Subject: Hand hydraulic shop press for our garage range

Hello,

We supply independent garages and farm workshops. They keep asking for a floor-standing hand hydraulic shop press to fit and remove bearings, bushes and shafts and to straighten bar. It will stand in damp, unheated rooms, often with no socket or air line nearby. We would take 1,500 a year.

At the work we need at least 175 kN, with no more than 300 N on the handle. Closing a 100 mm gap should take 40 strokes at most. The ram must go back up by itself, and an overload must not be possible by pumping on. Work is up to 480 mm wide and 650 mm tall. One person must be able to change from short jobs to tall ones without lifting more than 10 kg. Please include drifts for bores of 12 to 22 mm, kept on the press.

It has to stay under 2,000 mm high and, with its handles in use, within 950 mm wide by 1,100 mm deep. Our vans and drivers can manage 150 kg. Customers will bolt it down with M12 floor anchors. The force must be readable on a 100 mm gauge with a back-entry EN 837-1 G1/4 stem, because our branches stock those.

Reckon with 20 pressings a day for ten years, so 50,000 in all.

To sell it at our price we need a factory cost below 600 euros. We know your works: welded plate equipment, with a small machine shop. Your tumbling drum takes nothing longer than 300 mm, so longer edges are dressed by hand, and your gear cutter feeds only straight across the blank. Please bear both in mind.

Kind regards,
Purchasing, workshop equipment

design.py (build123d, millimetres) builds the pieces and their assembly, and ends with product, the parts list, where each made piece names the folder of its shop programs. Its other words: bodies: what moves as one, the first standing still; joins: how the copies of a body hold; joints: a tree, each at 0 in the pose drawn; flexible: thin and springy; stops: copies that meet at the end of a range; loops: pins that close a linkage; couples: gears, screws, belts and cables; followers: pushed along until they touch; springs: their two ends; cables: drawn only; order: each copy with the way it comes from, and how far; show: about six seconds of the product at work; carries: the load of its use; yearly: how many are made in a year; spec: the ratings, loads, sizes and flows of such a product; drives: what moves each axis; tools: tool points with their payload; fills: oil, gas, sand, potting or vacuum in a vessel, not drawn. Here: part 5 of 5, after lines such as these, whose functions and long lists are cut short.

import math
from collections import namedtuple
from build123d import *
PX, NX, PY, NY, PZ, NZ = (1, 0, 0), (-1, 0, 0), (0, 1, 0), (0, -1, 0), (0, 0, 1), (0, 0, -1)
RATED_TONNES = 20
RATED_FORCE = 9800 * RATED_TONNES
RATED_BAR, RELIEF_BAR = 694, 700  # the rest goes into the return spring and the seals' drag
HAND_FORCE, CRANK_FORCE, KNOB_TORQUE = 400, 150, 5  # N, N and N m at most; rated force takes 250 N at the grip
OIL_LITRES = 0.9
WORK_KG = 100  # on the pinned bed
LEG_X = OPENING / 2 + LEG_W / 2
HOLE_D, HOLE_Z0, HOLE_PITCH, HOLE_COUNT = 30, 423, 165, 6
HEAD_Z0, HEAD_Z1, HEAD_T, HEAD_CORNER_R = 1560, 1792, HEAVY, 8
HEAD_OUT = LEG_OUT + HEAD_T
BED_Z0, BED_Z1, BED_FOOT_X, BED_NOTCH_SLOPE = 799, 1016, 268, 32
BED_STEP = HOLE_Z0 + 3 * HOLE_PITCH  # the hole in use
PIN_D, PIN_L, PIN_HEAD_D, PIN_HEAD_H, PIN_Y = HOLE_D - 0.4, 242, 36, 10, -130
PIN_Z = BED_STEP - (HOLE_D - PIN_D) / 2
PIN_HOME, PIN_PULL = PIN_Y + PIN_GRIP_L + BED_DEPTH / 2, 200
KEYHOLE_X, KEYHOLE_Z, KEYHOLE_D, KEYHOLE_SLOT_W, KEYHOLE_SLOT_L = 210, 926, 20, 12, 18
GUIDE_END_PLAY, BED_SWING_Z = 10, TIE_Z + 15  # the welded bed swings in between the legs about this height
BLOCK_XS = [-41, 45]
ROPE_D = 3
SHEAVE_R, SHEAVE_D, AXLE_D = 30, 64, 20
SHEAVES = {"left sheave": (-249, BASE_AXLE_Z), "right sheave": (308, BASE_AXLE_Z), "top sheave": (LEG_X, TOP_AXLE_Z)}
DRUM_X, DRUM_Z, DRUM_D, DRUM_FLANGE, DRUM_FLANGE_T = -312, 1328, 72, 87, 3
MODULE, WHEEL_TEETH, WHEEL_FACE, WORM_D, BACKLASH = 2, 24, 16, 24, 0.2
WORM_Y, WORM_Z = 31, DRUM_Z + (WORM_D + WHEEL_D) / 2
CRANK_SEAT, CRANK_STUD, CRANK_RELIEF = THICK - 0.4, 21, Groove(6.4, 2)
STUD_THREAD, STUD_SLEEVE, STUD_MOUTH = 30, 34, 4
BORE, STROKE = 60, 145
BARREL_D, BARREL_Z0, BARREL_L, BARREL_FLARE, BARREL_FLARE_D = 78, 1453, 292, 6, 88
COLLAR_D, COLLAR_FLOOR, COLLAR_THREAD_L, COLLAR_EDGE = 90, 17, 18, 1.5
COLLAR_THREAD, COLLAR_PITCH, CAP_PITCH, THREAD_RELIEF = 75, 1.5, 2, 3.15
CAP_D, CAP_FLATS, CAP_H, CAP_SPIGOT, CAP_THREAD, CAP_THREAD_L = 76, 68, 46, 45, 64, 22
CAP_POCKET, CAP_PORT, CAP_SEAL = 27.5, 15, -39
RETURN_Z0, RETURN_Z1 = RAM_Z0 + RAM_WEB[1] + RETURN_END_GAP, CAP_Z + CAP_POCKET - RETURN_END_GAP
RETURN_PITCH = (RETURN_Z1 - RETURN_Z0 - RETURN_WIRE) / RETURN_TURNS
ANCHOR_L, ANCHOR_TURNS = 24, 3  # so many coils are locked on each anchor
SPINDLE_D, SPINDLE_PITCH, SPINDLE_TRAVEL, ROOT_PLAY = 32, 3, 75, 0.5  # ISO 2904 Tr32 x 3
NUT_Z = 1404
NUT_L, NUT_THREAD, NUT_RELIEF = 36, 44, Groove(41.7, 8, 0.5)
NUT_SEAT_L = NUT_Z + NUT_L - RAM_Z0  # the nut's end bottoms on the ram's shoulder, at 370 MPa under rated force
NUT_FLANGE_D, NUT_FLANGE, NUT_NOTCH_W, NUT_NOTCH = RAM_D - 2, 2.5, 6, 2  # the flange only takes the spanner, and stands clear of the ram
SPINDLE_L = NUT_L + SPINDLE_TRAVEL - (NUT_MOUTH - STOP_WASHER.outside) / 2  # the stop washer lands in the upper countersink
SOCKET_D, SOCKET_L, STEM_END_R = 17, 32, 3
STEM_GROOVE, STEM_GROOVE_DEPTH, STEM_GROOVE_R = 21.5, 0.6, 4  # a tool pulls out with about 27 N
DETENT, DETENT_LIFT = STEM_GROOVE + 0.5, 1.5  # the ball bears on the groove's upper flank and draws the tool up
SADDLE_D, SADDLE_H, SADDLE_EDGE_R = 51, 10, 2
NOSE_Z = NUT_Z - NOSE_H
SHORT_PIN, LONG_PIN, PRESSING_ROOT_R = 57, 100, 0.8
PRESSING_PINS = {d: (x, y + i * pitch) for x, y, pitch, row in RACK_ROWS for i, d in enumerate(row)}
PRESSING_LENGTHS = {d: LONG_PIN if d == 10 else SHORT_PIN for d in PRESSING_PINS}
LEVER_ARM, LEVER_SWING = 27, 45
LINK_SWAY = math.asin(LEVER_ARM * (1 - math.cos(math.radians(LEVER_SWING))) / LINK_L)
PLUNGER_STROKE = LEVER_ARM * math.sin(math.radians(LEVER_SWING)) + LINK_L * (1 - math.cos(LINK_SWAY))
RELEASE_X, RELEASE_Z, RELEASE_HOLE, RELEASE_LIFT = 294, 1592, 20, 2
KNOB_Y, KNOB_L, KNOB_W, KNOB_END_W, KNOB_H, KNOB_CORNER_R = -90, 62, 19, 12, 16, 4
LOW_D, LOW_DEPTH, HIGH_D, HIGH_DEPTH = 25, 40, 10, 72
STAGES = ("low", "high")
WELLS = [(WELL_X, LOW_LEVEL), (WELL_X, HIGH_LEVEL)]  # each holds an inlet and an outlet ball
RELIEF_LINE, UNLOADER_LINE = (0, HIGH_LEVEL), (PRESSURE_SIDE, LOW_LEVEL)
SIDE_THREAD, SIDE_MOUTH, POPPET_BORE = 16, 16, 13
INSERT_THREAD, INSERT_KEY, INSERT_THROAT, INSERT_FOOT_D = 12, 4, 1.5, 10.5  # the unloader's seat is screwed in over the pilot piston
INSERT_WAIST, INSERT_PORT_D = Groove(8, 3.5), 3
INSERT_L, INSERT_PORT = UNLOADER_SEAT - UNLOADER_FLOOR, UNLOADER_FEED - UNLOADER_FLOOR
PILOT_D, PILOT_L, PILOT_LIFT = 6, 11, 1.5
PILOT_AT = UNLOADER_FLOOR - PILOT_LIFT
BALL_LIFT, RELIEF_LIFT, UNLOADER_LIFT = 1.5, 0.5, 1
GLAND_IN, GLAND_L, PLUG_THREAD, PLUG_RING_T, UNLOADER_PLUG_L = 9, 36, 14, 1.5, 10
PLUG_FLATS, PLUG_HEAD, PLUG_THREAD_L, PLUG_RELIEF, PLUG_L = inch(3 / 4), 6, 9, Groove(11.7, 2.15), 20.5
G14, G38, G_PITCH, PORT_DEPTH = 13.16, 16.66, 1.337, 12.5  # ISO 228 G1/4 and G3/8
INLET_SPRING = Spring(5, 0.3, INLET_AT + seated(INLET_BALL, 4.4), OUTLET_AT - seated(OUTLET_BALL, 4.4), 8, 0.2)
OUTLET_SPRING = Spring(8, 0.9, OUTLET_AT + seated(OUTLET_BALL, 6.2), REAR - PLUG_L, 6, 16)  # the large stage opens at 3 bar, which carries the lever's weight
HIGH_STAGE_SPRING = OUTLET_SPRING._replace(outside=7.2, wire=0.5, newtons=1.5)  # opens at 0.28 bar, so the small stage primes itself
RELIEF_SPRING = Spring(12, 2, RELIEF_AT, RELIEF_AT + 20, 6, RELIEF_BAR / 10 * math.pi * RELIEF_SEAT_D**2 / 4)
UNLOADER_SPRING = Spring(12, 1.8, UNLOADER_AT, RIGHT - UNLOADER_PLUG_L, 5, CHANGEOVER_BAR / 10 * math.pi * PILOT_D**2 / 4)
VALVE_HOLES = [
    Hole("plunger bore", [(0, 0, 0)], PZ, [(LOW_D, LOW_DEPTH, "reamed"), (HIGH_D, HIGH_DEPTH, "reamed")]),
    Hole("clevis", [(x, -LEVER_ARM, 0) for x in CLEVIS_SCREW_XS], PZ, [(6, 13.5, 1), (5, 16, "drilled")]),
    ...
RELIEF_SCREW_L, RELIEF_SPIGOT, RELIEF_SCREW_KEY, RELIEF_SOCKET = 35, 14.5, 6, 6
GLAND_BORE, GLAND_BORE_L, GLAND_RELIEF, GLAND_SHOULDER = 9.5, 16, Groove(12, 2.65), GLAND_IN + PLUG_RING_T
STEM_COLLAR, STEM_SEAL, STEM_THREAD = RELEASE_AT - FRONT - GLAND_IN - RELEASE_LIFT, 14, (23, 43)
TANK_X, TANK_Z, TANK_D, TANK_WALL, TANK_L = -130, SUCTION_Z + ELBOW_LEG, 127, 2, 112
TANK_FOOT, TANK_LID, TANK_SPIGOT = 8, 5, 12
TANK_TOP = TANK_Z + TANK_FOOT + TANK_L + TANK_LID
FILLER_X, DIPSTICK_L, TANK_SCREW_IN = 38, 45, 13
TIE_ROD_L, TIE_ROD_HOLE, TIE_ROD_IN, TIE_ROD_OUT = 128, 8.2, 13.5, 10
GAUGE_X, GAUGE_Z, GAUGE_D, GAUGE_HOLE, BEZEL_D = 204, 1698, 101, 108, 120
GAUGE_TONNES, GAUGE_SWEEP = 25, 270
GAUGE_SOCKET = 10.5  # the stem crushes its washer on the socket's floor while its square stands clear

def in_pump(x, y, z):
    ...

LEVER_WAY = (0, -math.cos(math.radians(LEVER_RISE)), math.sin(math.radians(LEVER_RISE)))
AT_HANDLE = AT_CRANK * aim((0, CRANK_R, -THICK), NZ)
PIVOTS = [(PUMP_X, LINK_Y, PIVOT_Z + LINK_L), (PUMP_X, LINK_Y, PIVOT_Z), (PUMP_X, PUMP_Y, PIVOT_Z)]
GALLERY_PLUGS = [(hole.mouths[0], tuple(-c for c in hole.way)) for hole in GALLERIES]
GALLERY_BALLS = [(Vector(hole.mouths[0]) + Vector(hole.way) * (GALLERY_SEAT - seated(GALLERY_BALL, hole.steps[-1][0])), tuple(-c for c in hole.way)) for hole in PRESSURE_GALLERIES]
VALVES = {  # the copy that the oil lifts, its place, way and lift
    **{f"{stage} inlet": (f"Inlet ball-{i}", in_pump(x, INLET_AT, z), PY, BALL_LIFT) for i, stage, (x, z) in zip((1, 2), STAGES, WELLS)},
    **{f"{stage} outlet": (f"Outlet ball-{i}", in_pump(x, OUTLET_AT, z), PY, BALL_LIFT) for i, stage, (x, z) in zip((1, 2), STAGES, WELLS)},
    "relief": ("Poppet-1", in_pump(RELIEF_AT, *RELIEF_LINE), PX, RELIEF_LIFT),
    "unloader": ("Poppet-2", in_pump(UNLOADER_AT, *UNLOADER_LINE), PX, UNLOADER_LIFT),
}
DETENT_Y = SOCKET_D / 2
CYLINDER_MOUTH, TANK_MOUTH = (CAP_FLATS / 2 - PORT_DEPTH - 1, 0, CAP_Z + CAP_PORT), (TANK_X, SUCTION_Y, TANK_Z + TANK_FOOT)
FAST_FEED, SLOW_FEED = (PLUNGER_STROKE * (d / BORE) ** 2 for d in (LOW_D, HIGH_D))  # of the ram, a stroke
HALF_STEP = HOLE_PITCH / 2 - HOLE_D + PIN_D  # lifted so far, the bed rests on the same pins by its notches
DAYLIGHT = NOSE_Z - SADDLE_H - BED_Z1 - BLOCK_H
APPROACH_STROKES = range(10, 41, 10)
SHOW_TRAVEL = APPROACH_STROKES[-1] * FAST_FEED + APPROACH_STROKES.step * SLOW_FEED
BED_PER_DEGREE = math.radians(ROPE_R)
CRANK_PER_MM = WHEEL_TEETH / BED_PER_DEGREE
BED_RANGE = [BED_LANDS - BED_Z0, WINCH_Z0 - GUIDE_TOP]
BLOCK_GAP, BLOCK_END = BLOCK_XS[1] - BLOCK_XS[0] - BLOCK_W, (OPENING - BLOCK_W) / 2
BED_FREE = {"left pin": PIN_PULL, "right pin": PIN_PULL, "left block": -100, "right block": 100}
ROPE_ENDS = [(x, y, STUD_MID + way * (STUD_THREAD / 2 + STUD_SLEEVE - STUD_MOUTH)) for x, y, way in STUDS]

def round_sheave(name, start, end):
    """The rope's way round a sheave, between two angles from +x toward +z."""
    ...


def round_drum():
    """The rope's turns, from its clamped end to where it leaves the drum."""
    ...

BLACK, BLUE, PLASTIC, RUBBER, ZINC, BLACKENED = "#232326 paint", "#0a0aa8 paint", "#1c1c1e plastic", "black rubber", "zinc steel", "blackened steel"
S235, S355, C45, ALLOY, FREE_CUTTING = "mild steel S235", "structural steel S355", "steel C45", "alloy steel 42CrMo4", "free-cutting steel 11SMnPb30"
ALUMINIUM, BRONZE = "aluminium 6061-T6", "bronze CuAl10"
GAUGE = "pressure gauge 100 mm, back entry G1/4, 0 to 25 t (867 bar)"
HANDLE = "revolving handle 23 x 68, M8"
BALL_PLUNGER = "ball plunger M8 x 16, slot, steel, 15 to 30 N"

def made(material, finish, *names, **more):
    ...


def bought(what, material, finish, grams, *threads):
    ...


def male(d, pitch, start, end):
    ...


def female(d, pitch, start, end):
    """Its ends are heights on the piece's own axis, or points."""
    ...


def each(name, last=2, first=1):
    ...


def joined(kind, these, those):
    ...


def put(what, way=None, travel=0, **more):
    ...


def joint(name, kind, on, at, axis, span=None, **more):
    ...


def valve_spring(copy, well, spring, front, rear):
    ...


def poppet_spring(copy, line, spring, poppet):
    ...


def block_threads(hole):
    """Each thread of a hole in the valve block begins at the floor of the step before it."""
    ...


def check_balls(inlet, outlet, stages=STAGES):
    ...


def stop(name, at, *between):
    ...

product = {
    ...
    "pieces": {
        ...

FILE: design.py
        **made(S235, BLACK, "Leg spacer", "Hook spacer", "Tank shelf", "Pin rack", "Tool shelf", "Winch plate", "Base channel", "End plate",
               "Outer foot plate", "Inner foot plate", "Foot deck", "Foot pad", "Winch housing", "Tank tube", "Guard peg"),
        **made(S355, BLACK, "Link", "Lever fork", "Lever socket"),
        **made(S355, BLUE, "Bed plate", "Bed tie", "Bed guide", "Bed web"),
        **made(S235, ZINC, "Hook", "Crank arm"),
        **made(S355, ZINC, "Lever"),
        **made("ABS", PLASTIC, "Head cover", "Winch cover", "Sheave guard"),
        **made("ABS", "#f2b705 plastic", "Block lip"),
        **made("PC", "clear", "Work guard"),
        **made("PP", PLASTIC, "Tray"),
        **made("PA6", PLASTIC, "Sheave"),
        **made("PA6-GF30", PLASTIC, "Release knob"),
        **made("rubber", RUBBER, "Grip", "Gauge bezel"),
        **made(ALLOY, BLACKENED, "Bed pin", "Pivot pin", "Plunger", "Plunger stop", "Drum shaft"),
        **made(ALLOY, ZINC, "Spindle", "Saddle", *[f"Pressing pin {d}" for d in sorted(PRESSING_PINS)]),
        **made(ALLOY, "steel", "Worm", "Poppet", "Pilot piston"),
        **made(C45, BLACKENED, "Worm shaft", threads=[male(8, 1.25, -CRANK_STUD, -CRANK_SEAT - CRANK_RELIEF.width)]),
        **made(C45, BLACKENED, "Base axle", "Top axle", "Clevis"),
        **made(FREE_CUTTING, "steel", "Spring anchor"),
        **made(BRONZE, "bronze", "Worm wheel", "Ram guide"),
        **made(ALUMINIUM, "aluminium", "Drum"),
        **made(ALUMINIUM, "aluminium", "Tank lid", threads=[female(G38, G_PITCH, (FILLER_X, 0, 0), (FILLER_X, 0, TANK_LID + TANK_SPIGOT))]),
        **made(ALUMINIUM, "aluminium", "Tank base", threads=[female(8, 1.25, TANK_FOOT + TANK_SPIGOT, TANK_FOOT + TANK_SPIGOT - TIE_ROD_IN)]),
        **made("spring steel", "steel", "Return spring", "Inlet spring", "Outlet spring", "High stage spring", "Relief spring", "Unloader spring"),
        **made(S355, ZINC, "Suction pipe", "Pressure pipe", "Gauge pipe"),
        **made(ALLOY, BLACK, "Barrel", inside="steel", threads=[
            male(COLLAR_THREAD, COLLAR_PITCH, 0, COLLAR_THREAD_L - THREAD_RELIEF), female(CAP_THREAD, CAP_PITCH, BARREL_L, BARREL_L - CAP_THREAD_L)]),
        **made(ALLOY, BLACKENED, "Cylinder cap", threads=[
            male(CAP_THREAD, CAP_PITCH, -CAP_THREAD_L, -THREAD_RELIEF), female(G14, G_PITCH, (CAP_FLATS / 2, 0, CAP_PORT), (CAP_FLATS / 2 - PORT_DEPTH, 0, CAP_PORT))]),
        **made(ALLOY, BLACK, "Collar", threads=[female(COLLAR_THREAD, COLLAR_PITCH, COLLAR_THREAD_L, THREAD_RELIEF)]),
        **made(ALLOY, "chrome", "Ram", threads=[female(NUT_THREAD, 1.5, 0, NUT_SEAT_L - THREAD_RELIEF)]),
        **made(ALLOY, ZINC, "Spindle nut", threads=[male(NUT_THREAD, 1.5, NUT_L, NUT_FLANGE + NUT_RELIEF.width)]),
        **made(C45, BLACKENED, "Valve block", threads=[thread for hole in VALVE_HOLES for thread in block_threads(hole)]),
        **made(C45, BLACKENED, "Valve plug", threads=[male(PLUG_THREAD, 1.5, -PLUG_THREAD_L, -PLUG_RELIEF.width)]),
        **made(C45, BLACKENED, "Release gland", threads=[male(PLUG_THREAD, 1.5, 0, GLAND_SHOULDER - GLAND_RELIEF.width), female(8, 1, GLAND_L, GLAND_BORE_L)]),
        **made(ALLOY, BLACKENED, "Release stem", threads=[male(8, 1, *reversed(STEM_THREAD))]),
        **made(ALLOY, "steel", "Unloader seat", threads=[male(INSERT_THREAD, 1, INSERT_L, INSERT_PORT + INSERT_WAIST.width / 2)]),
        **made(FREE_CUTTING, BLACKENED, "Relief screw", threads=[male(SIDE_THREAD, 1.5, RELIEF_SPIGOT, RELIEF_SCREW_L)]),

        **{name: {"bought": what} for what, names in {
            "ISO4017 M6x16": ["Tank bolt"], "ISO4017 M8x16": ["Base bolt"], "ISO4017 M8x20": ["Pump bolt"], "ISO4017 M8x40": ["Support bolt"], "ISO4017 M10x20": ["Foot bolt", "Stop screw"],
            "ISO4762 M6x16": ["Clevis screw"], "ISO4762 M8x25": ["Anchor screw"], "ISO4017 M8x70": ["Tension screw"],
            "ISO4026 M4x3": ["Ram set screw"], "ISO4026 M6x8": ["Rope screw"], "ISO4026 M8x8": ["Gallery screw"], "ISO4026 M8x16": ["Lip screw", "Barrel screw"],
            "ISO7380 M4x6": ["Winch cover screw"], "ISO7380 M5x10": ["Winch screw"], "ISO7380 M6x10": ["Hook screw"], "ISO4762 M10x25": ["Plunger stop screw"],
            "ISO4032 M6": ["Rope nut"], "ISO4032 M8": ["Support nut"], "ISO4035 M16x1.5": ["Relief lock nut"], "ISO7040 M8": ["Crank nut"], "DIN1587 M8": ["Tank nut"], "ROD M8x128": ["Tie rod"],
            "ISO7089 M8": ["Crank washer"], "ISO7089 M10": ["Foot washer"], "DIN6799 7": ["Pivot clip"],
            "BALL 5": ["Release ball"], "BALL 6.35": ["Inlet ball", "Gallery ball"], "BALL 9.525": ["Outlet ball"],
            "ORING 3.5x1.5": ["Pilot O-ring"], "ORING 7x1.5": ["Release O-ring"], "ORING 7x1.8": ["High stage O-ring"], "ORING 21x2.5": ["Low stage O-ring"],
            "ORING 8x1.8": ["Plug O-ring"], "ORING 10x1.8": ["Relief O-ring"], "ORING 55x3": ["Cap O-ring"], "ORING 118x3": ["Tank O-ring"],
        }.items() for name in names},
        "Lever screw": {"bought": "TAPPING 4.8x13", "finish": BLACKENED},
        "Upper cover screw": {"bought": "TAPPING 4.8x22", "finish": BLACKENED},
        "Lower cover screw": {"bought": "TAPPING 4.8x32", "finish": BLACKENED},
        "Stop washer": bought("extra thick fender washer 3/8 in, 10.32 x 31.75 x 3.18", "steel", ZINC, 17.6),
        "Axle clip": bought("E-clip DIN6799 15", "spring steel", BLACKENED, 4.4),
        "Drum bush": bought("flanged composite bush 15 x 17 x 9, flange 23", "steel", "bronze", 4.81),
        "Worm bush": bought("flanged composite bush 12 x 14 x 7, flange 20", "steel", "bronze", 3.35),
        "Pivot bush": bought("wrapped composite bush 10 x 12 x 8, steel-backed, PTFE-lined", "steel", "bronze", 2),
        "Drum shim": bought("shim ring 15 x 21 x 1, steel, DIN 988", "steel", "steel", 1.33),
        "Worm shim": bought("shim ring 12 x 18 x 1, steel, DIN 988", "steel", "steel", 1.11),
        "Barrel circlip": bought("shaft circlip DIN 471 80 x 2.5, groove 76.5 x 2.65", "spring steel", BLACKENED, 28.2),
        "Drum pin": bought("slotted spring pin ISO 8752 6 x 28, heavy duty, 26.04 kN", "spring steel", BLACKENED, 3.7),
        "Worm pin": bought("slotted spring pin ISO 8752 4 x 18, heavy duty, 11.24 kN", "spring steel", BLACKENED, 1.05),
        "Knob pin": bought("slotted spring pin ISO 8752 3 x 12, heavy duty, 6.32 kN", "spring steel", BLACKENED, 0.4),
        "Handle stud": bought(HANDLE, "steel", ZINC, 45, male(8, 1.25, 0, -8)),
        "Handle grip": bought(HANDLE, "PA6", PLASTIC, 21),
        "Rope stud": bought("swaged stud terminal M6 for 3 mm wire rope", "steel", ZINC, 18, male(6, 1, 0, -STUD_THREAD)),
        "Cap back-up ring": {**bought("back-up ring 55.2 x 60 x 1.5, split, PTFE", "PTFE", "white plastic", 1.4), "flexible": True},
        "Plunger back-up ring": {**bought("back-up ring 7.1 x 10 x 1.2, split, PTFE", "PTFE", "white plastic", 0.1), "flexible": True},
        "Plug back-up ring": {**bought("back-up ring 8.1 x 11 x 1.2, split, PTFE", "PTFE", "white plastic", 0.11), "flexible": True},
        "Pilot back-up ring": {**bought("back-up ring 3.6 x 6 x 1, split, PTFE", "PTFE", "white plastic", 0.04), "flexible": True},
        "Wear ring": bought("piston guide band 9.5 x 2.5, filled PTFE tape, cut to length", "PTFE", "brown plastic", 13),
        "Piston cup": bought("piston U-cup seal 50 x 60 x 7, polyurethane, 700 bar", "polyurethane rubber", "blue rubber", 5.8),
        "Wiper": bought("rod wiper seal 48 x 56 x 4, NBR", "rubber", RUBBER, 2.7),
        "Copper ring": bought("flat sealing ring DIN 7603 8 x 12 x 1, copper, for M8", "copper", "copper", 0.54),
        "Plug ring": bought("flat sealing ring DIN 7603 14 x 18 x 1.5, copper, for M14", "copper", "copper", 1.28),
        "Gauge washer": bought("flat gauge sealing ring EN 837-1 5.2 x 9.5 x 1.5, copper, for G1/4", "copper", "copper", 0.66),
        "Detent body": bought(BALL_PLUNGER, "steel", BLACKENED, 4.79, male(8, 1.25, -16, 0)),
        "Detent ball": bought(BALL_PLUNGER, "steel", "steel", 0.37),
        "Gallery plug": bought("taper screw plug DIN906 M8x1, steel, hexagon socket 4", "steel", ZINC, 2.5, male(8, 1, 0, -8)),
        "Unloader plug": bought("taper screw plug DIN906 M16x1.5, steel, hexagon socket 8", "steel", ZINC, 13.5, male(SIDE_THREAD, 1.5, 0, -UNLOADER_PLUG_L)),
        "Drain plug": bought("screw plug DIN908 M14x1.5, steel, hexagon socket 6", "steel", ZINC, 18.3, male(14, 1.5, -2.25, -12)),
        "Filler plug": bought("breather filler plug G3/8 with dipstick", "PA6", "red plastic", 10, male(G38, G_PITCH, 0, -10)),
        "Strainer": bought("suction strainer G1/4, 150 micron", "brass", "brass", 28, male(G14, G_PITCH, 0, -8)),
        "Straight fitting": bought("cutting ring tube fitting, straight, G1/4 for 5/16 in tube, 800 bar", "steel", ZINC, 52, male(G14, G_PITCH, 0, -11)),
        "Tank elbow": bought("cutting ring tube fitting, elbow, G1/4 for 5/16 in tube", "steel", ZINC, 92, male(G14, G_PITCH, 0, -11)),
        "Gauge elbow": bought("cutting ring gauge fitting, elbow, swivel nut G1/4 for 5/16 in tube, 800 bar", "steel", ZINC, 90, female(G14, G_PITCH, 0, GAUGE_SOCKET)),
        "Gauge case": bought(GAUGE, "stainless steel 304", "chrome", 480, male(G14, G_PITCH, 0, -11)),
        "Gauge dial": bought(GAUGE, "aluminium", "#3a3c44 paint", 9),
        "Gauge pointer": bought(GAUGE, "aluminium", "white paint", 0.3),
        "Gauge window": bought(GAUGE, "PC", "clear", 17.7),
    },
    "bodies": {
        "frame": ["Base channel-1"],
        "ram": ["Ram-1", "Piston cup-1", "Wear ring-1", "Spring anchor-1", "Copper ring-1", "Anchor screw-1", "Spindle nut-1", "Ram set screw-1"],
        "spindle": ["Spindle-1", "Stop washer-1", "Stop screw-1", "Detent body-1"],
        "detent": ["Detent ball-1"],
        "saddle": ["Saddle-1"],
        "plunger": ["Plunger-1", "Low stage O-ring-1", "High stage O-ring-1", "Plunger back-up ring-1", "Pivot bush-3"],
        "link": ["Link-1", *each("Pivot bush")],
        "lever": ["Lever fork-1", "Lever socket-1", "Lever-1", "Lever screw-1", "Grip-1", *each("Pivot pin", 3, 2), *each("Pivot clip", 3, 2)],
        "release": ["Release stem-1", "Release ball-1", "Release O-ring-1", "Release knob-1", "Knob pin-1"],
        **{name: [copy] for name, (copy, at, way, lift) in VALVES.items()},
        "pilot": ["Pilot piston-1", "Pilot O-ring-1", "Pilot back-up ring-1"],
        "gauge hand": ["Gauge pointer-1"],
        "bed": [*each("Bed plate"), *each("Bed tie"), *each("Bed guide"), *each("Bed web"), *each("Rope stud", 3), *each("Rope nut", 6)],
        "left pin": ["Bed pin-1"],
        "right pin": ["Bed pin-2"],
        "left block": ["Block-1", "Vee-1", *each("Block lip"), *each("Lip screw")],
        "right block": ["Block-2", "Vee-2", *each("Block lip", 4, 3), *each("Lip screw", 4, 3)],
        "crank": ["Worm shaft-1", "Worm-1", "Worm pin-1", *each("Worm shim"), "Crank arm-1", "Crank washer-1", "Crank nut-1", "Handle stud-1"],
        "crank handle": ["Handle grip-1"],
        "drum": ["Drum shaft-1", "Drum-1", "Worm wheel-1", "Rope screw-1", *each("Drum pin"), *each("Drum shim")],
        **{name: [f"Sheave-{i}"] for i, name in enumerate(SHEAVES, 1)},
    },
    "joins": [
        # MIG fillet welds, made in a jig before coating; the lever socket's is a butt weld; the beads are not drawn
        *joined("weld", each("Left leg"), [*each("Leg spacer", 3), "Head spacer-1", "Tool shelf-1", "Winch plate-1", "End plate-1"]),
        *joined("weld", each("Right leg"), [*each("Leg spacer", 5, 4), "Hook spacer-1", "Head spacer-2", "Pin rack-1", "Pump shelf-1", "End plate-2"]),
        *joined("weld", [*each("Left leg"), *each("Right leg")], ["Base channel-1"]),
        *joined("weld", ["Left leg-1", "Right leg-1"], ["Front head plate-1"]),
        *joined("weld", ["Left leg-2", "Right leg-2"], ["Rear head plate-1"]),
        *joined("weld", [*each("Head spacer"), *each("Partition"), "Seat plate-1", "Pump shelf-1", "Tank shelf-1"], ["Front head plate-1", "Rear head plate-1"]),
        *joined("weld", each("Partition"), ["Seat plate-1"]),
        *joined("weld", each("Guard peg"), ["Front head plate-1"]),
        *joined("weld", each("Guard peg", 4, 3), ["Rear head plate-1"]),
        *joined("weld", ["Foot deck-1", *each("Foot pad")], ["Outer foot plate-1", "Inner foot plate-1"]),
        *joined("weld", ["Foot deck-2", *each("Foot pad", 4, 3)], ["Outer foot plate-2", "Inner foot plate-2"]),
        *joined("weld", [*each("Bed tie"), *each("Bed guide"), *each("Bed web")], each("Bed plate")),
        ["Vee-1", "Block-1", "weld"], ["Vee-2", "Block-2", "weld"], ["Lever socket-1", "Lever fork-1", "weld"],
        *joined("press", [*each("Drum bush"), *each("Worm bush")], ["Winch housing-1"]),
        *joined("press", each("Pivot bush"), ["Link-1"]), ["Pivot bush-3", "Plunger-1", "press"], ["Barrel circlip-1", "Barrel-1", "snap"],
        *joined("press", ["Drum pin-1"], ["Drum-1", "Drum shaft-1"]),
        *joined("press", ["Drum pin-2"], ["Worm wheel-1", "Drum shaft-1"]),
        *joined("press", ["Worm pin-1"], ["Worm-1", "Worm shaft-1"]),
        *joined("press", ["Knob pin-1"], ["Release knob-1", "Release stem-1"]),
        *joined("press", each("Base axle"), ["Base channel-1"]),
        *joined("press", ["Base axle-2", "Top axle-1"], ["Right leg-2"]),
        *joined("snap", each("Axle clip"), ["Base axle-1"]), *joined("snap", each("Axle clip", 4, 3), ["Base axle-2"]), ["Axle clip-5", "Top axle-1", "snap"],
        ["Top axle-1", "Sheave guard-1", "press"], ["Lever-1", "Grip-1", "press"],
        ["Release ball-1", "Release stem-1", "crimp"],  # the stem's lip is rolled over the ball and drawn straight
        *joined("crimp", ["Suction pipe-1"], ["Tank elbow-1", "Straight fitting-1"]),  # each fitting's nut closes a cutting ring on the pipe and can be undone
        *joined("crimp", ["Pressure pipe-1"], ["Straight fitting-2", "Straight fitting-4"]),
        *joined("crimp", ["Gauge pipe-1"], ["Straight fitting-3", "Gauge elbow-1"]),
        ["Gauge bezel-1", "Front head plate-1", "snap"], ["Piston cup-1", "Ram-1", "snap"],  # the cup is stretched over the piston's lip
        ["Tray-1", "Base channel-1", "rests"],
        *joined("rests", [f"Pressing pin {d}-1" for d in PRESSING_PINS], ["Pin rack-1"]),
        *joined("rests", ["Work guard-1"], each("Guard peg")),
        *joined("rests", ["Work guard-2"], each("Guard peg", 4, 3)),
    ],
    "joints": [
        joint("ram", "slide", "frame", (0, 0, BARREL_Z0), NZ, [0, STROKE]),
        joint("spindle", "screw", "ram", (0, 0, NUT_Z), NZ, [0, 360 * SPINDLE_TRAVEL / SPINDLE_PITCH], pitch=SPINDLE_PITCH),
        joint("saddle", "slide", "spindle", (0, 0, NOSE_Z), NZ, [0, SOCKET_L], comes_out=True, holds_by=["Detent ball-1", "Saddle-1"]),
        joint("detent", "slide", "spindle", (0, DETENT_Y, NOSE_Z + DETENT), PY, [STEM_GROOVE_DEPTH - DETENT_LIFT, STEM_GROOVE_DEPTH]),
        joint("plunger", "slide", "frame", in_pump(0, 0, 0), PZ, [0, PLUNGER_STROKE]),
        joint("lever", "hinge", "plunger", PIVOTS[2], PX, [0, LEVER_SWING], holds_by="hand"),  # let go, it stands on the oil that the outlet springs hold back
        joint("link", "hinge", "frame", PIVOTS[0], PX, [0, math.degrees(LINK_SWAY)]),
        joint("release", "screw", "frame", (RELEASE_X, KNOB_Y, RELEASE_Z), NY, [0, 360 * RELEASE_LIFT], pitch=1),
        *[joint(name, "slide", "frame", at, way, [0, lift], holds_by="load") for name, (copy, at, way, lift) in VALVES.items()],
        joint("pilot", "slide", "frame", in_pump(PILOT_AT, *UNLOADER_LINE), PX, [0, PILOT_LIFT], holds_by="load", after={"unloader": UNLOADER_LIFT}),
        joint("gauge hand", "hinge", "frame", (GAUGE_X, -HEAD_OUT, GAUGE_Z), PY, [0, GAUGE_SWEEP], holds_by="load"),
        joint("left pin", "slide", "frame", (-LEG_X, 0, PIN_Z), NY, [PIN_HOME, PIN_PULL], comes_out=True),
        joint("right pin", "slide", "frame", (LEG_X, 0, PIN_Z), NY, [PIN_HOME, PIN_PULL], comes_out=True),
        joint("bed", "slide", "frame", (0, 0, BED_STEP), PZ, BED_RANGE, after=BED_FREE, holds_by=["Bed pin-1", "Bed plate-1"]),
        joint("left block", "slide", "bed", (BLOCK_XS[0], 0, BED_Z1), PX, [-BLOCK_END - BLOCK_XS[0], BLOCK_GAP], lifts_off=True),
        joint("right block", "slide", "bed", (BLOCK_XS[1], 0, BED_Z1), PX, [-BLOCK_GAP, BLOCK_END - BLOCK_XS[1]], lifts_off=True),
        joint("crank", "hinge", "frame", (DRUM_X, WORM_Y, WORM_Z), PX, [z * CRANK_PER_MM for z in BED_RANGE], after=BED_FREE, holds_by=["Worm-1", "Worm wheel-1"]),  # self-locking
        joint("crank handle", "hinge", "crank", tuple(AT_HANDLE.position), PX),
        joint("drum", "hinge", "frame", (DRUM_X, 0, DRUM_Z), NY),
        *[joint(name, "hinge", "frame", (x, 0, z), PY) for name, (x, z) in SHEAVES.items()],
    ],
    "stops": [
        stop("ram", 0, "Ram-1", "Cylinder cap-1"), stop("ram", STROKE, "Ram-1", "Ram guide-1"),
        stop("spindle", 0, "Spindle-1", "Spindle nut-1"), stop("spindle", 360 * SPINDLE_TRAVEL / SPINDLE_PITCH, "Stop washer-1", "Spindle nut-1"),
        stop("saddle", 0, "Saddle-1", "Spindle-1"),
        stop("plunger", 0, "Plunger-1", "Plunger stop-1"), stop("plunger", PLUNGER_STROKE, "Plunger-1", "Valve block-1"),  # these end the lever's swing too
        stop("release", 0, "Release ball-1", "Valve block-1"), stop("release", 360 * RELEASE_LIFT, "Release stem-1", "Release gland-1"),
        *[stop(name, 0, copy, "Unloader seat-1" if name == "unloader" else "Valve block-1") for name, (copy, at, way, lift) in VALVES.items()],
        stop("pilot", 0, "Pilot piston-1", "Valve block-1"), stop("pilot", PILOT_LIFT, "Pilot piston-1", "Unloader seat-1"),
        stop("left pin", PIN_HOME, "Bed pin-1", "Bed plate-1"), stop("right pin", PIN_HOME, "Bed pin-2", "Bed plate-1"),
        stop("bed", BED_RANGE[0], "Bed plate-1", "Base channel-1"), stop("bed", BED_RANGE[1], "Bed guide-1", "Winch plate-1"),
        stop("left block", -BLOCK_END - BLOCK_XS[0], "Block-1", "Left leg-1"), stop("left block", BLOCK_GAP, "Block-1", "Block-2"),
        stop("right block", BLOCK_END - BLOCK_XS[1], "Block-2", "Right leg-1"), stop("right block", -BLOCK_GAP, "Block-2", "Block-1"),
    ],
    "loops": [{"between": ["link", "lever"], "at": PIVOTS[1], "axis": PX}],
    "couples": [
        {"follows": "drum", "drive": "crank", "ratio": 1 / WHEEL_TEETH, "between": ["Worm wheel-1", "Worm-1"]},
        {"follows": "bed", "drive": "drum", "ratio": BED_PER_DEGREE, "cable": True},
    ],
    "followers": [{"joint": "detent", "between": ["Detent ball-1", "Saddle-1"], "toward": -1}],
    "springs": [
        {"copy": "Return spring-1", "from": ["frame", (0, 0, RETURN_Z1)], "to": ["ram", (0, 0, RETURN_Z0)]},  # no hooks: it is screwed onto its anchors
        *[valve_spring(f"Inlet spring-{i}", well, INLET_SPRING, f"{stage} inlet", f"{stage} outlet") for i, stage, well in zip((1, 2), STAGES, WELLS)],
        valve_spring("Outlet spring-1", WELLS[0], OUTLET_SPRING, "low outlet", "frame"),
        valve_spring("High stage spring-1", WELLS[1], HIGH_STAGE_SPRING, "high outlet", "frame"),
        poppet_spring("Relief spring-1", RELIEF_LINE, RELIEF_SPRING, "relief"),
        poppet_spring("Unloader spring-1", UNLOADER_LINE, UNLOADER_SPRING, "unloader"),
    ],
    # There is no electric supply. The lift rope runs from the drum to the bed's left end; the levelling rope makes the right end follow.
    "cables": [
        {"d": ROPE_D, "finish": ZINC, "through": [*round_drum(), ["bed", ROPE_ENDS[0], NZ]]},
        {"d": ROPE_D, "finish": ZINC, "through": [["bed", ROPE_ENDS[1], NZ], *round_sheave("left sheave", 180, 270), *round_sheave("right sheave", 270, 360),
                                                  *round_sheave("top sheave", 0, 180), ["bed", ROPE_ENDS[2], NZ]]},
    ],
    "drives": [{"joint": "ram", "by": ["Barrel-1", "Ram-1"], "rated": RATED_FORCE, "peak": RATED_FORCE, "speed": 1.7, "brake": False}],  # speed: unloaded, at 30 strokes a minute
    "tools": [{"on": "Saddle-1", "at": (0, 0, NOSE_Z - SADDLE_H), "payload_kg": 1}, {"on": "Bed plate-1", "at": (0, 0, BED_Z1), "payload_kg": WORK_KG}],
    "carries": [{"on": each("Vee"), "newtons": 10 * WORK_KG}],  # the work's weight; the pressing force closes inside the frame
    "fills": [{"in": "Tank tube-1", "of": "mineral oil", "litres": OIL_LITRES}],
    "order": [
        put("Base channel-1"),
        {"group": "left column", "steps": [
            put("Left leg-2"), put([*each("Leg spacer", 3), "Head spacer-1", "Tool shelf-1", "Winch plate-1"], NY, 40), put("Left leg-1", NY, 40)]},
        {"group": "right column", "steps": [
            put("Right leg-2"), put([*each("Leg spacer", 5, 4), "Hook spacer-1", "Head spacer-2", "Pin rack-1"], NY, 40), put("Right leg-1", NY, 40)]},
        put("@left column", PZ, 90), put("@right column", PZ, 90), put(each("End plate"), NZ, 80),
        put("Rear head plate-1", PY, 40), put([*each("Partition"), "Tank shelf-1"], NY, 170), put("Pump shelf-1", NX, 50),
        put("Front head plate-1", NY, 40), put("Seat plate-1", NZ, 50),
        put(each("Guard peg"), NY, 30), put(each("Guard peg", 4, 3), PY, 30),
        put(each("Base bolt"), NX, 30), put(each("Base bolt", 4, 3), PX, 30),
        *[{"group": name, "steps": [put(f"Outer foot plate-{i}"), put([f"Foot deck-{i}", *each("Foot pad", 2 * i, 2 * i - 1)], way, 30), put(f"Inner foot plate-{i}", way, 30)]}
          for i, name, way in ((1, "left foot", PX), (2, "right foot", NX))],
        put("@left foot", NZ, 60), put("@right foot", NZ, 60),
        put(each("Foot washer"), NX, 20), put(each("Foot bolt"), NX, 30), put(each("Foot washer", 4, 3), PX, 20), put(each("Foot bolt", 4, 3), PX, 30),

        {"group": "bed", "steps": [put("Bed plate-2"), put([*each("Bed tie"), *each("Bed guide"), *each("Bed web")], NY, 40), put("Bed plate-1", NY, 40)]},

        put("@bed", NY, 200, turn={"at": (0, 0, BED_SWING_Z), "axis": PY, "angle": 90}),  # welded and coated apart; it goes in on end and is swung level
        put(each("Bed pin"), NY, PIN_L),

        {"group": "ram", "steps": [
            put("Ram-1"), put("Wear ring-1", in_place="wound"), put("Piston cup-1", PZ, 20),
            {"group": "return spring", "steps": [put("Return spring-1"), *[put(plug, way, ANCHOR_L + 4, lead=RETURN_PITCH, at=(0, 0, RETURN_Z0)) for plug, way in zip(each("Spring anchor"), (NZ, PZ))]]},
            put("@return spring", PZ, 170), put("Copper ring-1", NZ, 140), put("Anchor screw-1", NZ, 160)]},
        {"group": "cap", "steps": [put("Cylinder cap-1"), put("Cap back-up ring-1", NZ, 20), put("Cap O-ring-1", NZ, 20)]},
        {"group": "collar", "steps": [put("Collar-1"), put("Wiper-1", NZ, 15)]},
        {"group": "spindle", "steps": [
            put("Spindle-1"), put("Spindle nut-1", PZ, SPINDLE_L + 3, lead=SPINDLE_PITCH, at=(0, 0, NUT_Z)), put("Stop washer-1", PZ, 10), put("Stop screw-1", PZ, 30),
            put("Saddle-1", NZ, 40), put(["Detent body-1", "Detent ball-1"], PY, 25)]},
        {"group": "cylinder", "steps": [
            put("Barrel-1"), put("Support plate-1", PZ, 200), put("Barrel circlip-1", PZ, 180),
            put("@ram", PZ, 350), put("@cap", PZ, 80), put("Copper ring-2", PZ, 20), put("Tension screw-1", PZ, 90),  # the spring goes in short and its screw draws it up
            put("Ram guide-1", NZ, 90), put("@collar", NZ, 80), put("@spindle", NZ, 130), put("Ram set screw-1", PY, 10)]},
        put("@cylinder", NZ, 240), put(each("Support bolt", 4), NZ, 50), put(each("Support nut", 4), PZ, 210), put("Straight fitting-4", PX, 20),

        {"group": "tank lid", "steps": [put("Tank lid-1"), put("Tank O-ring-2", NZ, 15)]},
        {"group": "tank", "steps": [
            put("Tank base-1"), put(["Tank O-ring-1", "Strainer-1", "Tie rod-1"], PZ, 20), put(["Tank elbow-1", "Plug ring-2"], NZ, 20), put("Drain plug-1", NZ, 20),
            put("Tank tube-1", PZ, 140), put("@tank lid", PZ, 40), put("Copper ring-3", PZ, 20), put("Tank nut-1", PZ, 20), put("Filler plug-1", PZ, DIPSTICK_L + 20)]},
        put("@tank", PZ, 200), put(each("Tank bolt"), NZ, 100), put("Suction pipe-1", PX, 470), put("Pressure pipe-1", path=[(20, 0, 0), (0, 0, 200)]),
        put("Barrel screw-1", PY, 50),  # once the barrel is turned so that its port meets the pipe

        {"group": "pilot", "steps": [put("Pilot piston-1"), put("Pilot O-ring-1", NX, 10), put("Pilot back-up ring-1", PX, 20)]},
        *[{"group": f"valve plug {i}", "steps": [put(f"Valve plug-{i}"), put(f"Plug back-up ring-{i}", NY, 10), put(f"Plug O-ring-{i}", NY, 10)]} for i in (1, 2)],
        {"group": "relief screw", "steps": [put("Relief screw-1"), put("Relief O-ring-1", NX, 10)]},
        {"group": "pump", "steps": [
            put("Valve block-1"), *[put(f"Gallery plug-{i}", way, 15) for i, (at, way) in enumerate(GALLERY_PLUGS, 1)],
            *[put(f"{name}-{i}", way, 20) for i, (at, way) in enumerate(GALLERY_BALLS, 1) for name in ("Gallery ball", "Gallery screw")],
            *[put(each(name), PY, 70) for name in ("Inlet ball", "Inlet spring", "Outlet ball")],
            put(["Outlet spring-1", "High stage spring-1"], PY, 70), *[put(f"@valve plug {i}", PY, 25) for i in (1, 2)],
            put("@pilot", PX, 70), put("Unloader seat-1", PX, 60), put(each("Poppet"), PX, 65), put(["Relief spring-1", "Unloader spring-1"], PX, 60),
            put("@relief screw", PX, 35), put(["Relief lock nut-1", "Unloader plug-1"], PX, 20),
            put(each("Straight fitting"), NX, 20)]},  # the relief is set against the press's own gauge at final test, and locked
        put("@pump", PX, 160), put(each("Pump bolt", 3), NZ, 25), put("Straight fitting-3", PZ, 160),
        {"group": "gauge line", "steps": [put("Gauge pipe-1"), put("Gauge elbow-1", NZ, 20)]},
        put("@gauge line", PZ, 140), put("Gauge washer-1", NY, 70), put(["Gauge case-1", "Gauge dial-1", "Gauge pointer-1", "Gauge window-1"], NY, 70), put("Gauge bezel-1", NY, 20),
        {"group": "release", "steps": [put("Release stem-1"), put("Release ball-1", PY, 10), put("Release O-ring-1", NY, 60), put("Release gland-1", NY, 60),
                                       put("Plug ring-1", PY, 30)]},
        put("@release", NY, 50), put("Release knob-1", NY, 20), put("Knob pin-1", PZ, 45),
        {"group": "plunger", "steps": [put("Plunger-1"), put("Pivot bush-3", PX, 20), put(["Low stage O-ring-1", "Plunger back-up ring-1"], PZ, 50), put("High stage O-ring-1", PZ, 15)]},
        put("@plunger", NZ, 65), put("Plunger stop-1", path=[(0, 0, -12), (20, 0, 0)]), put("Plunger stop screw-1", NZ, 30),
        {"group": "link", "steps": [put("Link-1"), put(each("Pivot bush"), PX, 15)]},
        put("Clevis-1", NZ, 25), put(each("Clevis screw"), NZ, 30), put("@link", NZ, 25), put("Pivot pin-1", NX, 30),
        {"group": "socket", "steps": [put("Lever fork-1"), put("Lever socket-1", NY, 20)]},
        put("@socket", NZ, 40), put(each("Pivot pin", 3, 2), NX, 30), put(each("Pivot clip", 3), NZ, 12),
        {"group": "lever", "steps": [put("Lever-1"), put("Grip-1", LEVER_WAY, 130)]},
        put("@lever", LEVER_WAY, 120), put("Lever screw-1", (0, -LEVER_WAY[2], LEVER_WAY[1]), 15),

        {"group": "drum", "steps": [put("Drum-1"), put("Rope screw-1", NY, 30)]},
        {"group": "winch", "steps": [
            put("Winch housing-1"), put("Drum bush-1", PY, 12), put("Drum bush-2", NY, 12), put("Worm bush-1", PX, 12), put("Worm bush-2", NX, 12),
            put("Worm-1", PZ, 40), put(each("Worm shim"), PZ, 40), put("Worm shaft-1", NX, 95), put("Worm pin-1", PZ, 30),
            put("Worm wheel-1", NZ, 80), put("@drum", NZ, 95), put(each("Drum shim"), NZ, 60), put("Drum shaft-1", NY, 115), put(each("Drum pin"), NZ, 60),
            put("Crank arm-1", NX, 30), put("Crank washer-1", NX, 20), put("Crank nut-1", NX, 20), put(["Handle stud-1", "Handle grip-1"], NX, 15)]},
        put("@winch", NX, 100), put(each("Winch screw", 4), PX, 20),
        put("Winch cover-1", path=[(0, 0, 20), (110, 0, 0)]), put(each("Winch cover screw"), NX, 15),
        # The made-up levelling rope is passed through the base's slots first; the sheaves then go into its bights
        put(["Rope nut-1", "Rope nut-3"], PZ, 160), put("Rope nut-2", NZ, 120), put(["Rope stud-1", "Rope stud-3"], PZ, 180), put("Rope stud-2", NZ, 120),
        put(["Rope nut-4", "Rope nut-6"], NZ, 120), put("Rope nut-5", PZ, 160),
        put("Sheave-1", path=[(20, 0, 0), (0, 0, -80)]), put("Sheave-2", path=[(-80, 0, 0), (0, 0, -80)]), put(each("Base axle"), PY, 165),
        put("Sheave-3", PX, 80), put("Sheave guard-1", path=[(0, 0, 70), (90, 0, 0)]), put("Top axle-1", PY, 160),
        put(each("Axle clip"), path=[(30, 0, 0), (0, 0, -60)]), put(each("Axle clip", 4, 3), path=[(-70, 0, 0), (0, 0, -60)]), put("Axle clip-5", NX, 70),

        put("Head cover-1", (-1, 0, 1), 60), put("Head cover-2", (1, 0, 1), 60),
        put([*each("Upper cover screw"), *each("Lower cover screw")], NY, 30), put([*each("Upper cover screw", 4, 3), *each("Lower cover screw", 4, 3)], PY, 30),
        put("Hook-1", PX, 50), put(each("Hook screw"), PX, 50), put("Tray-1", PZ, 50),
        *[put([f"Pressing pin {d}-1" for d in PRESSING_PINS if PRESSING_LENGTHS[d] == length], PZ, length + 5) for length in (SHORT_PIN, LONG_PIN)],
        *[{"group": name, "steps": [put(f"Block-{i}"), put(f"Vee-{i}", PZ, 20), put(f"Block lip-{2 * i - 1}", NY, 40), put(f"Block lip-{2 * i}", PY, 40),
                                    put(each("Lip screw", 2 * i, 2 * i - 1), way, 40)]} for i, name, way in ((1, "left block", NX), (2, "right block", PX))],
        put("@left block", PZ, 30), put("@right block", PZ, 30),
        put("Work guard-1", path=[(0, 0, KEYHOLE_SLOT_L), (0, -40, 0)]), put("Work guard-2", path=[(0, 0, KEYHOLE_SLOT_L), (0, 40, 0)]),
    ],
    "show": [
        {"move": {"left pin": PIN_PULL, "right pin": PIN_PULL}, "seconds": 0.5},
        {"move": {"crank": HALF_STEP * CRANK_PER_MM, **{name: math.degrees(HALF_STEP / SHEAVE_R) for name in SHEAVES}}, "seconds": 1.3},
        {"move": {"left pin": 0, "right pin": 0}, "seconds": 0.5},
        {"move": {"spindle": 360 * (DAYLIGHT - HALF_STEP - SHOW_TRAVEL) / SPINDLE_PITCH}, "seconds": 0.7},
        *[step for strokes in APPROACH_STROKES for step in (
            {"move": {"lever": LEVER_SWING, "ram": strokes * FAST_FEED, **check_balls(0, 1)}, "seconds": 0.4},
            {"move": {"lever": 0, **check_balls(1, 0)}, "seconds": 0.3})],
        {"move": {"lever": LEVER_SWING, "ram": SHOW_TRAVEL, "gauge hand": GAUGE_SWEEP * RATED_TONNES / GAUGE_TONNES,
                  **check_balls(0, 0), "high outlet": 1, "unloader": UNLOADER_LIFT, "pilot": PILOT_LIFT}, "seconds": 0.7},
        {"move": {"lever": 0, "high outlet": 0}, "seconds": 0.3},
        {"move": {"release": 540, "gauge hand": 0, "unloader": 0, "pilot": 0}, "seconds": 0.5},
        {"move": {"ram": 0}, "seconds": 0.8},
    ],
    "spec": {
        "grams": 138000,  # with oil
        "size": [None, None, HEAD_Z1],
        "work": [{"drive": "ram", "by": "fluid", "out": "ram", "travel": STROKE, "newtons": RATED_FORCE, "rated": RATED_FORCE},
                 {"drive": "lever", "by": "arm", "out": "plunger", "travel": PLUNGER_STROKE, "newtons": RATED_FORCE * (HIGH_D / BORE) ** 2},
                 {"drive": "crank", "by": "hand", "out": "bed", "travel": (HOLE_COUNT - 1) * HOLE_PITCH, "newtons": 750}],
        "flows": [{"of": "oil", "bar": RATED_BAR, "in": CYLINDER_MOUTH, "out": TANK_MOUTH, "open": {"release": 360 * RELEASE_LIFT}, "shut": {"release": 0}, "bore": 1},
                  *[{"of": "oil", "bar": 0, "in": TANK_MOUTH, "out": CYLINDER_MOUTH, "open": check_balls(BALL_LIFT, BALL_LIFT, [stage]), "shut": check_balls(0, 0, [stage]), "bore": 1} for stage in STAGES]],
        "loads": [{"in": "Barrel-1", "bar": RATED_BAR}, {"joint": "ram", "newtons": RATED_FORCE}, {"joint": "lever", "newtons": HAND_FORCE},
                  {"joint": "crank", "newtons": CRANK_FORCE}, {"joint": "release", "newton_metres": KNOB_TORQUE}],
        "mates": [["Cylinder cap-1", "G1/4 port"], ["Tank lid-1", "G3/8 port", (TANK_X + FILLER_X, 0, TANK_TOP), PZ]],
    },
}
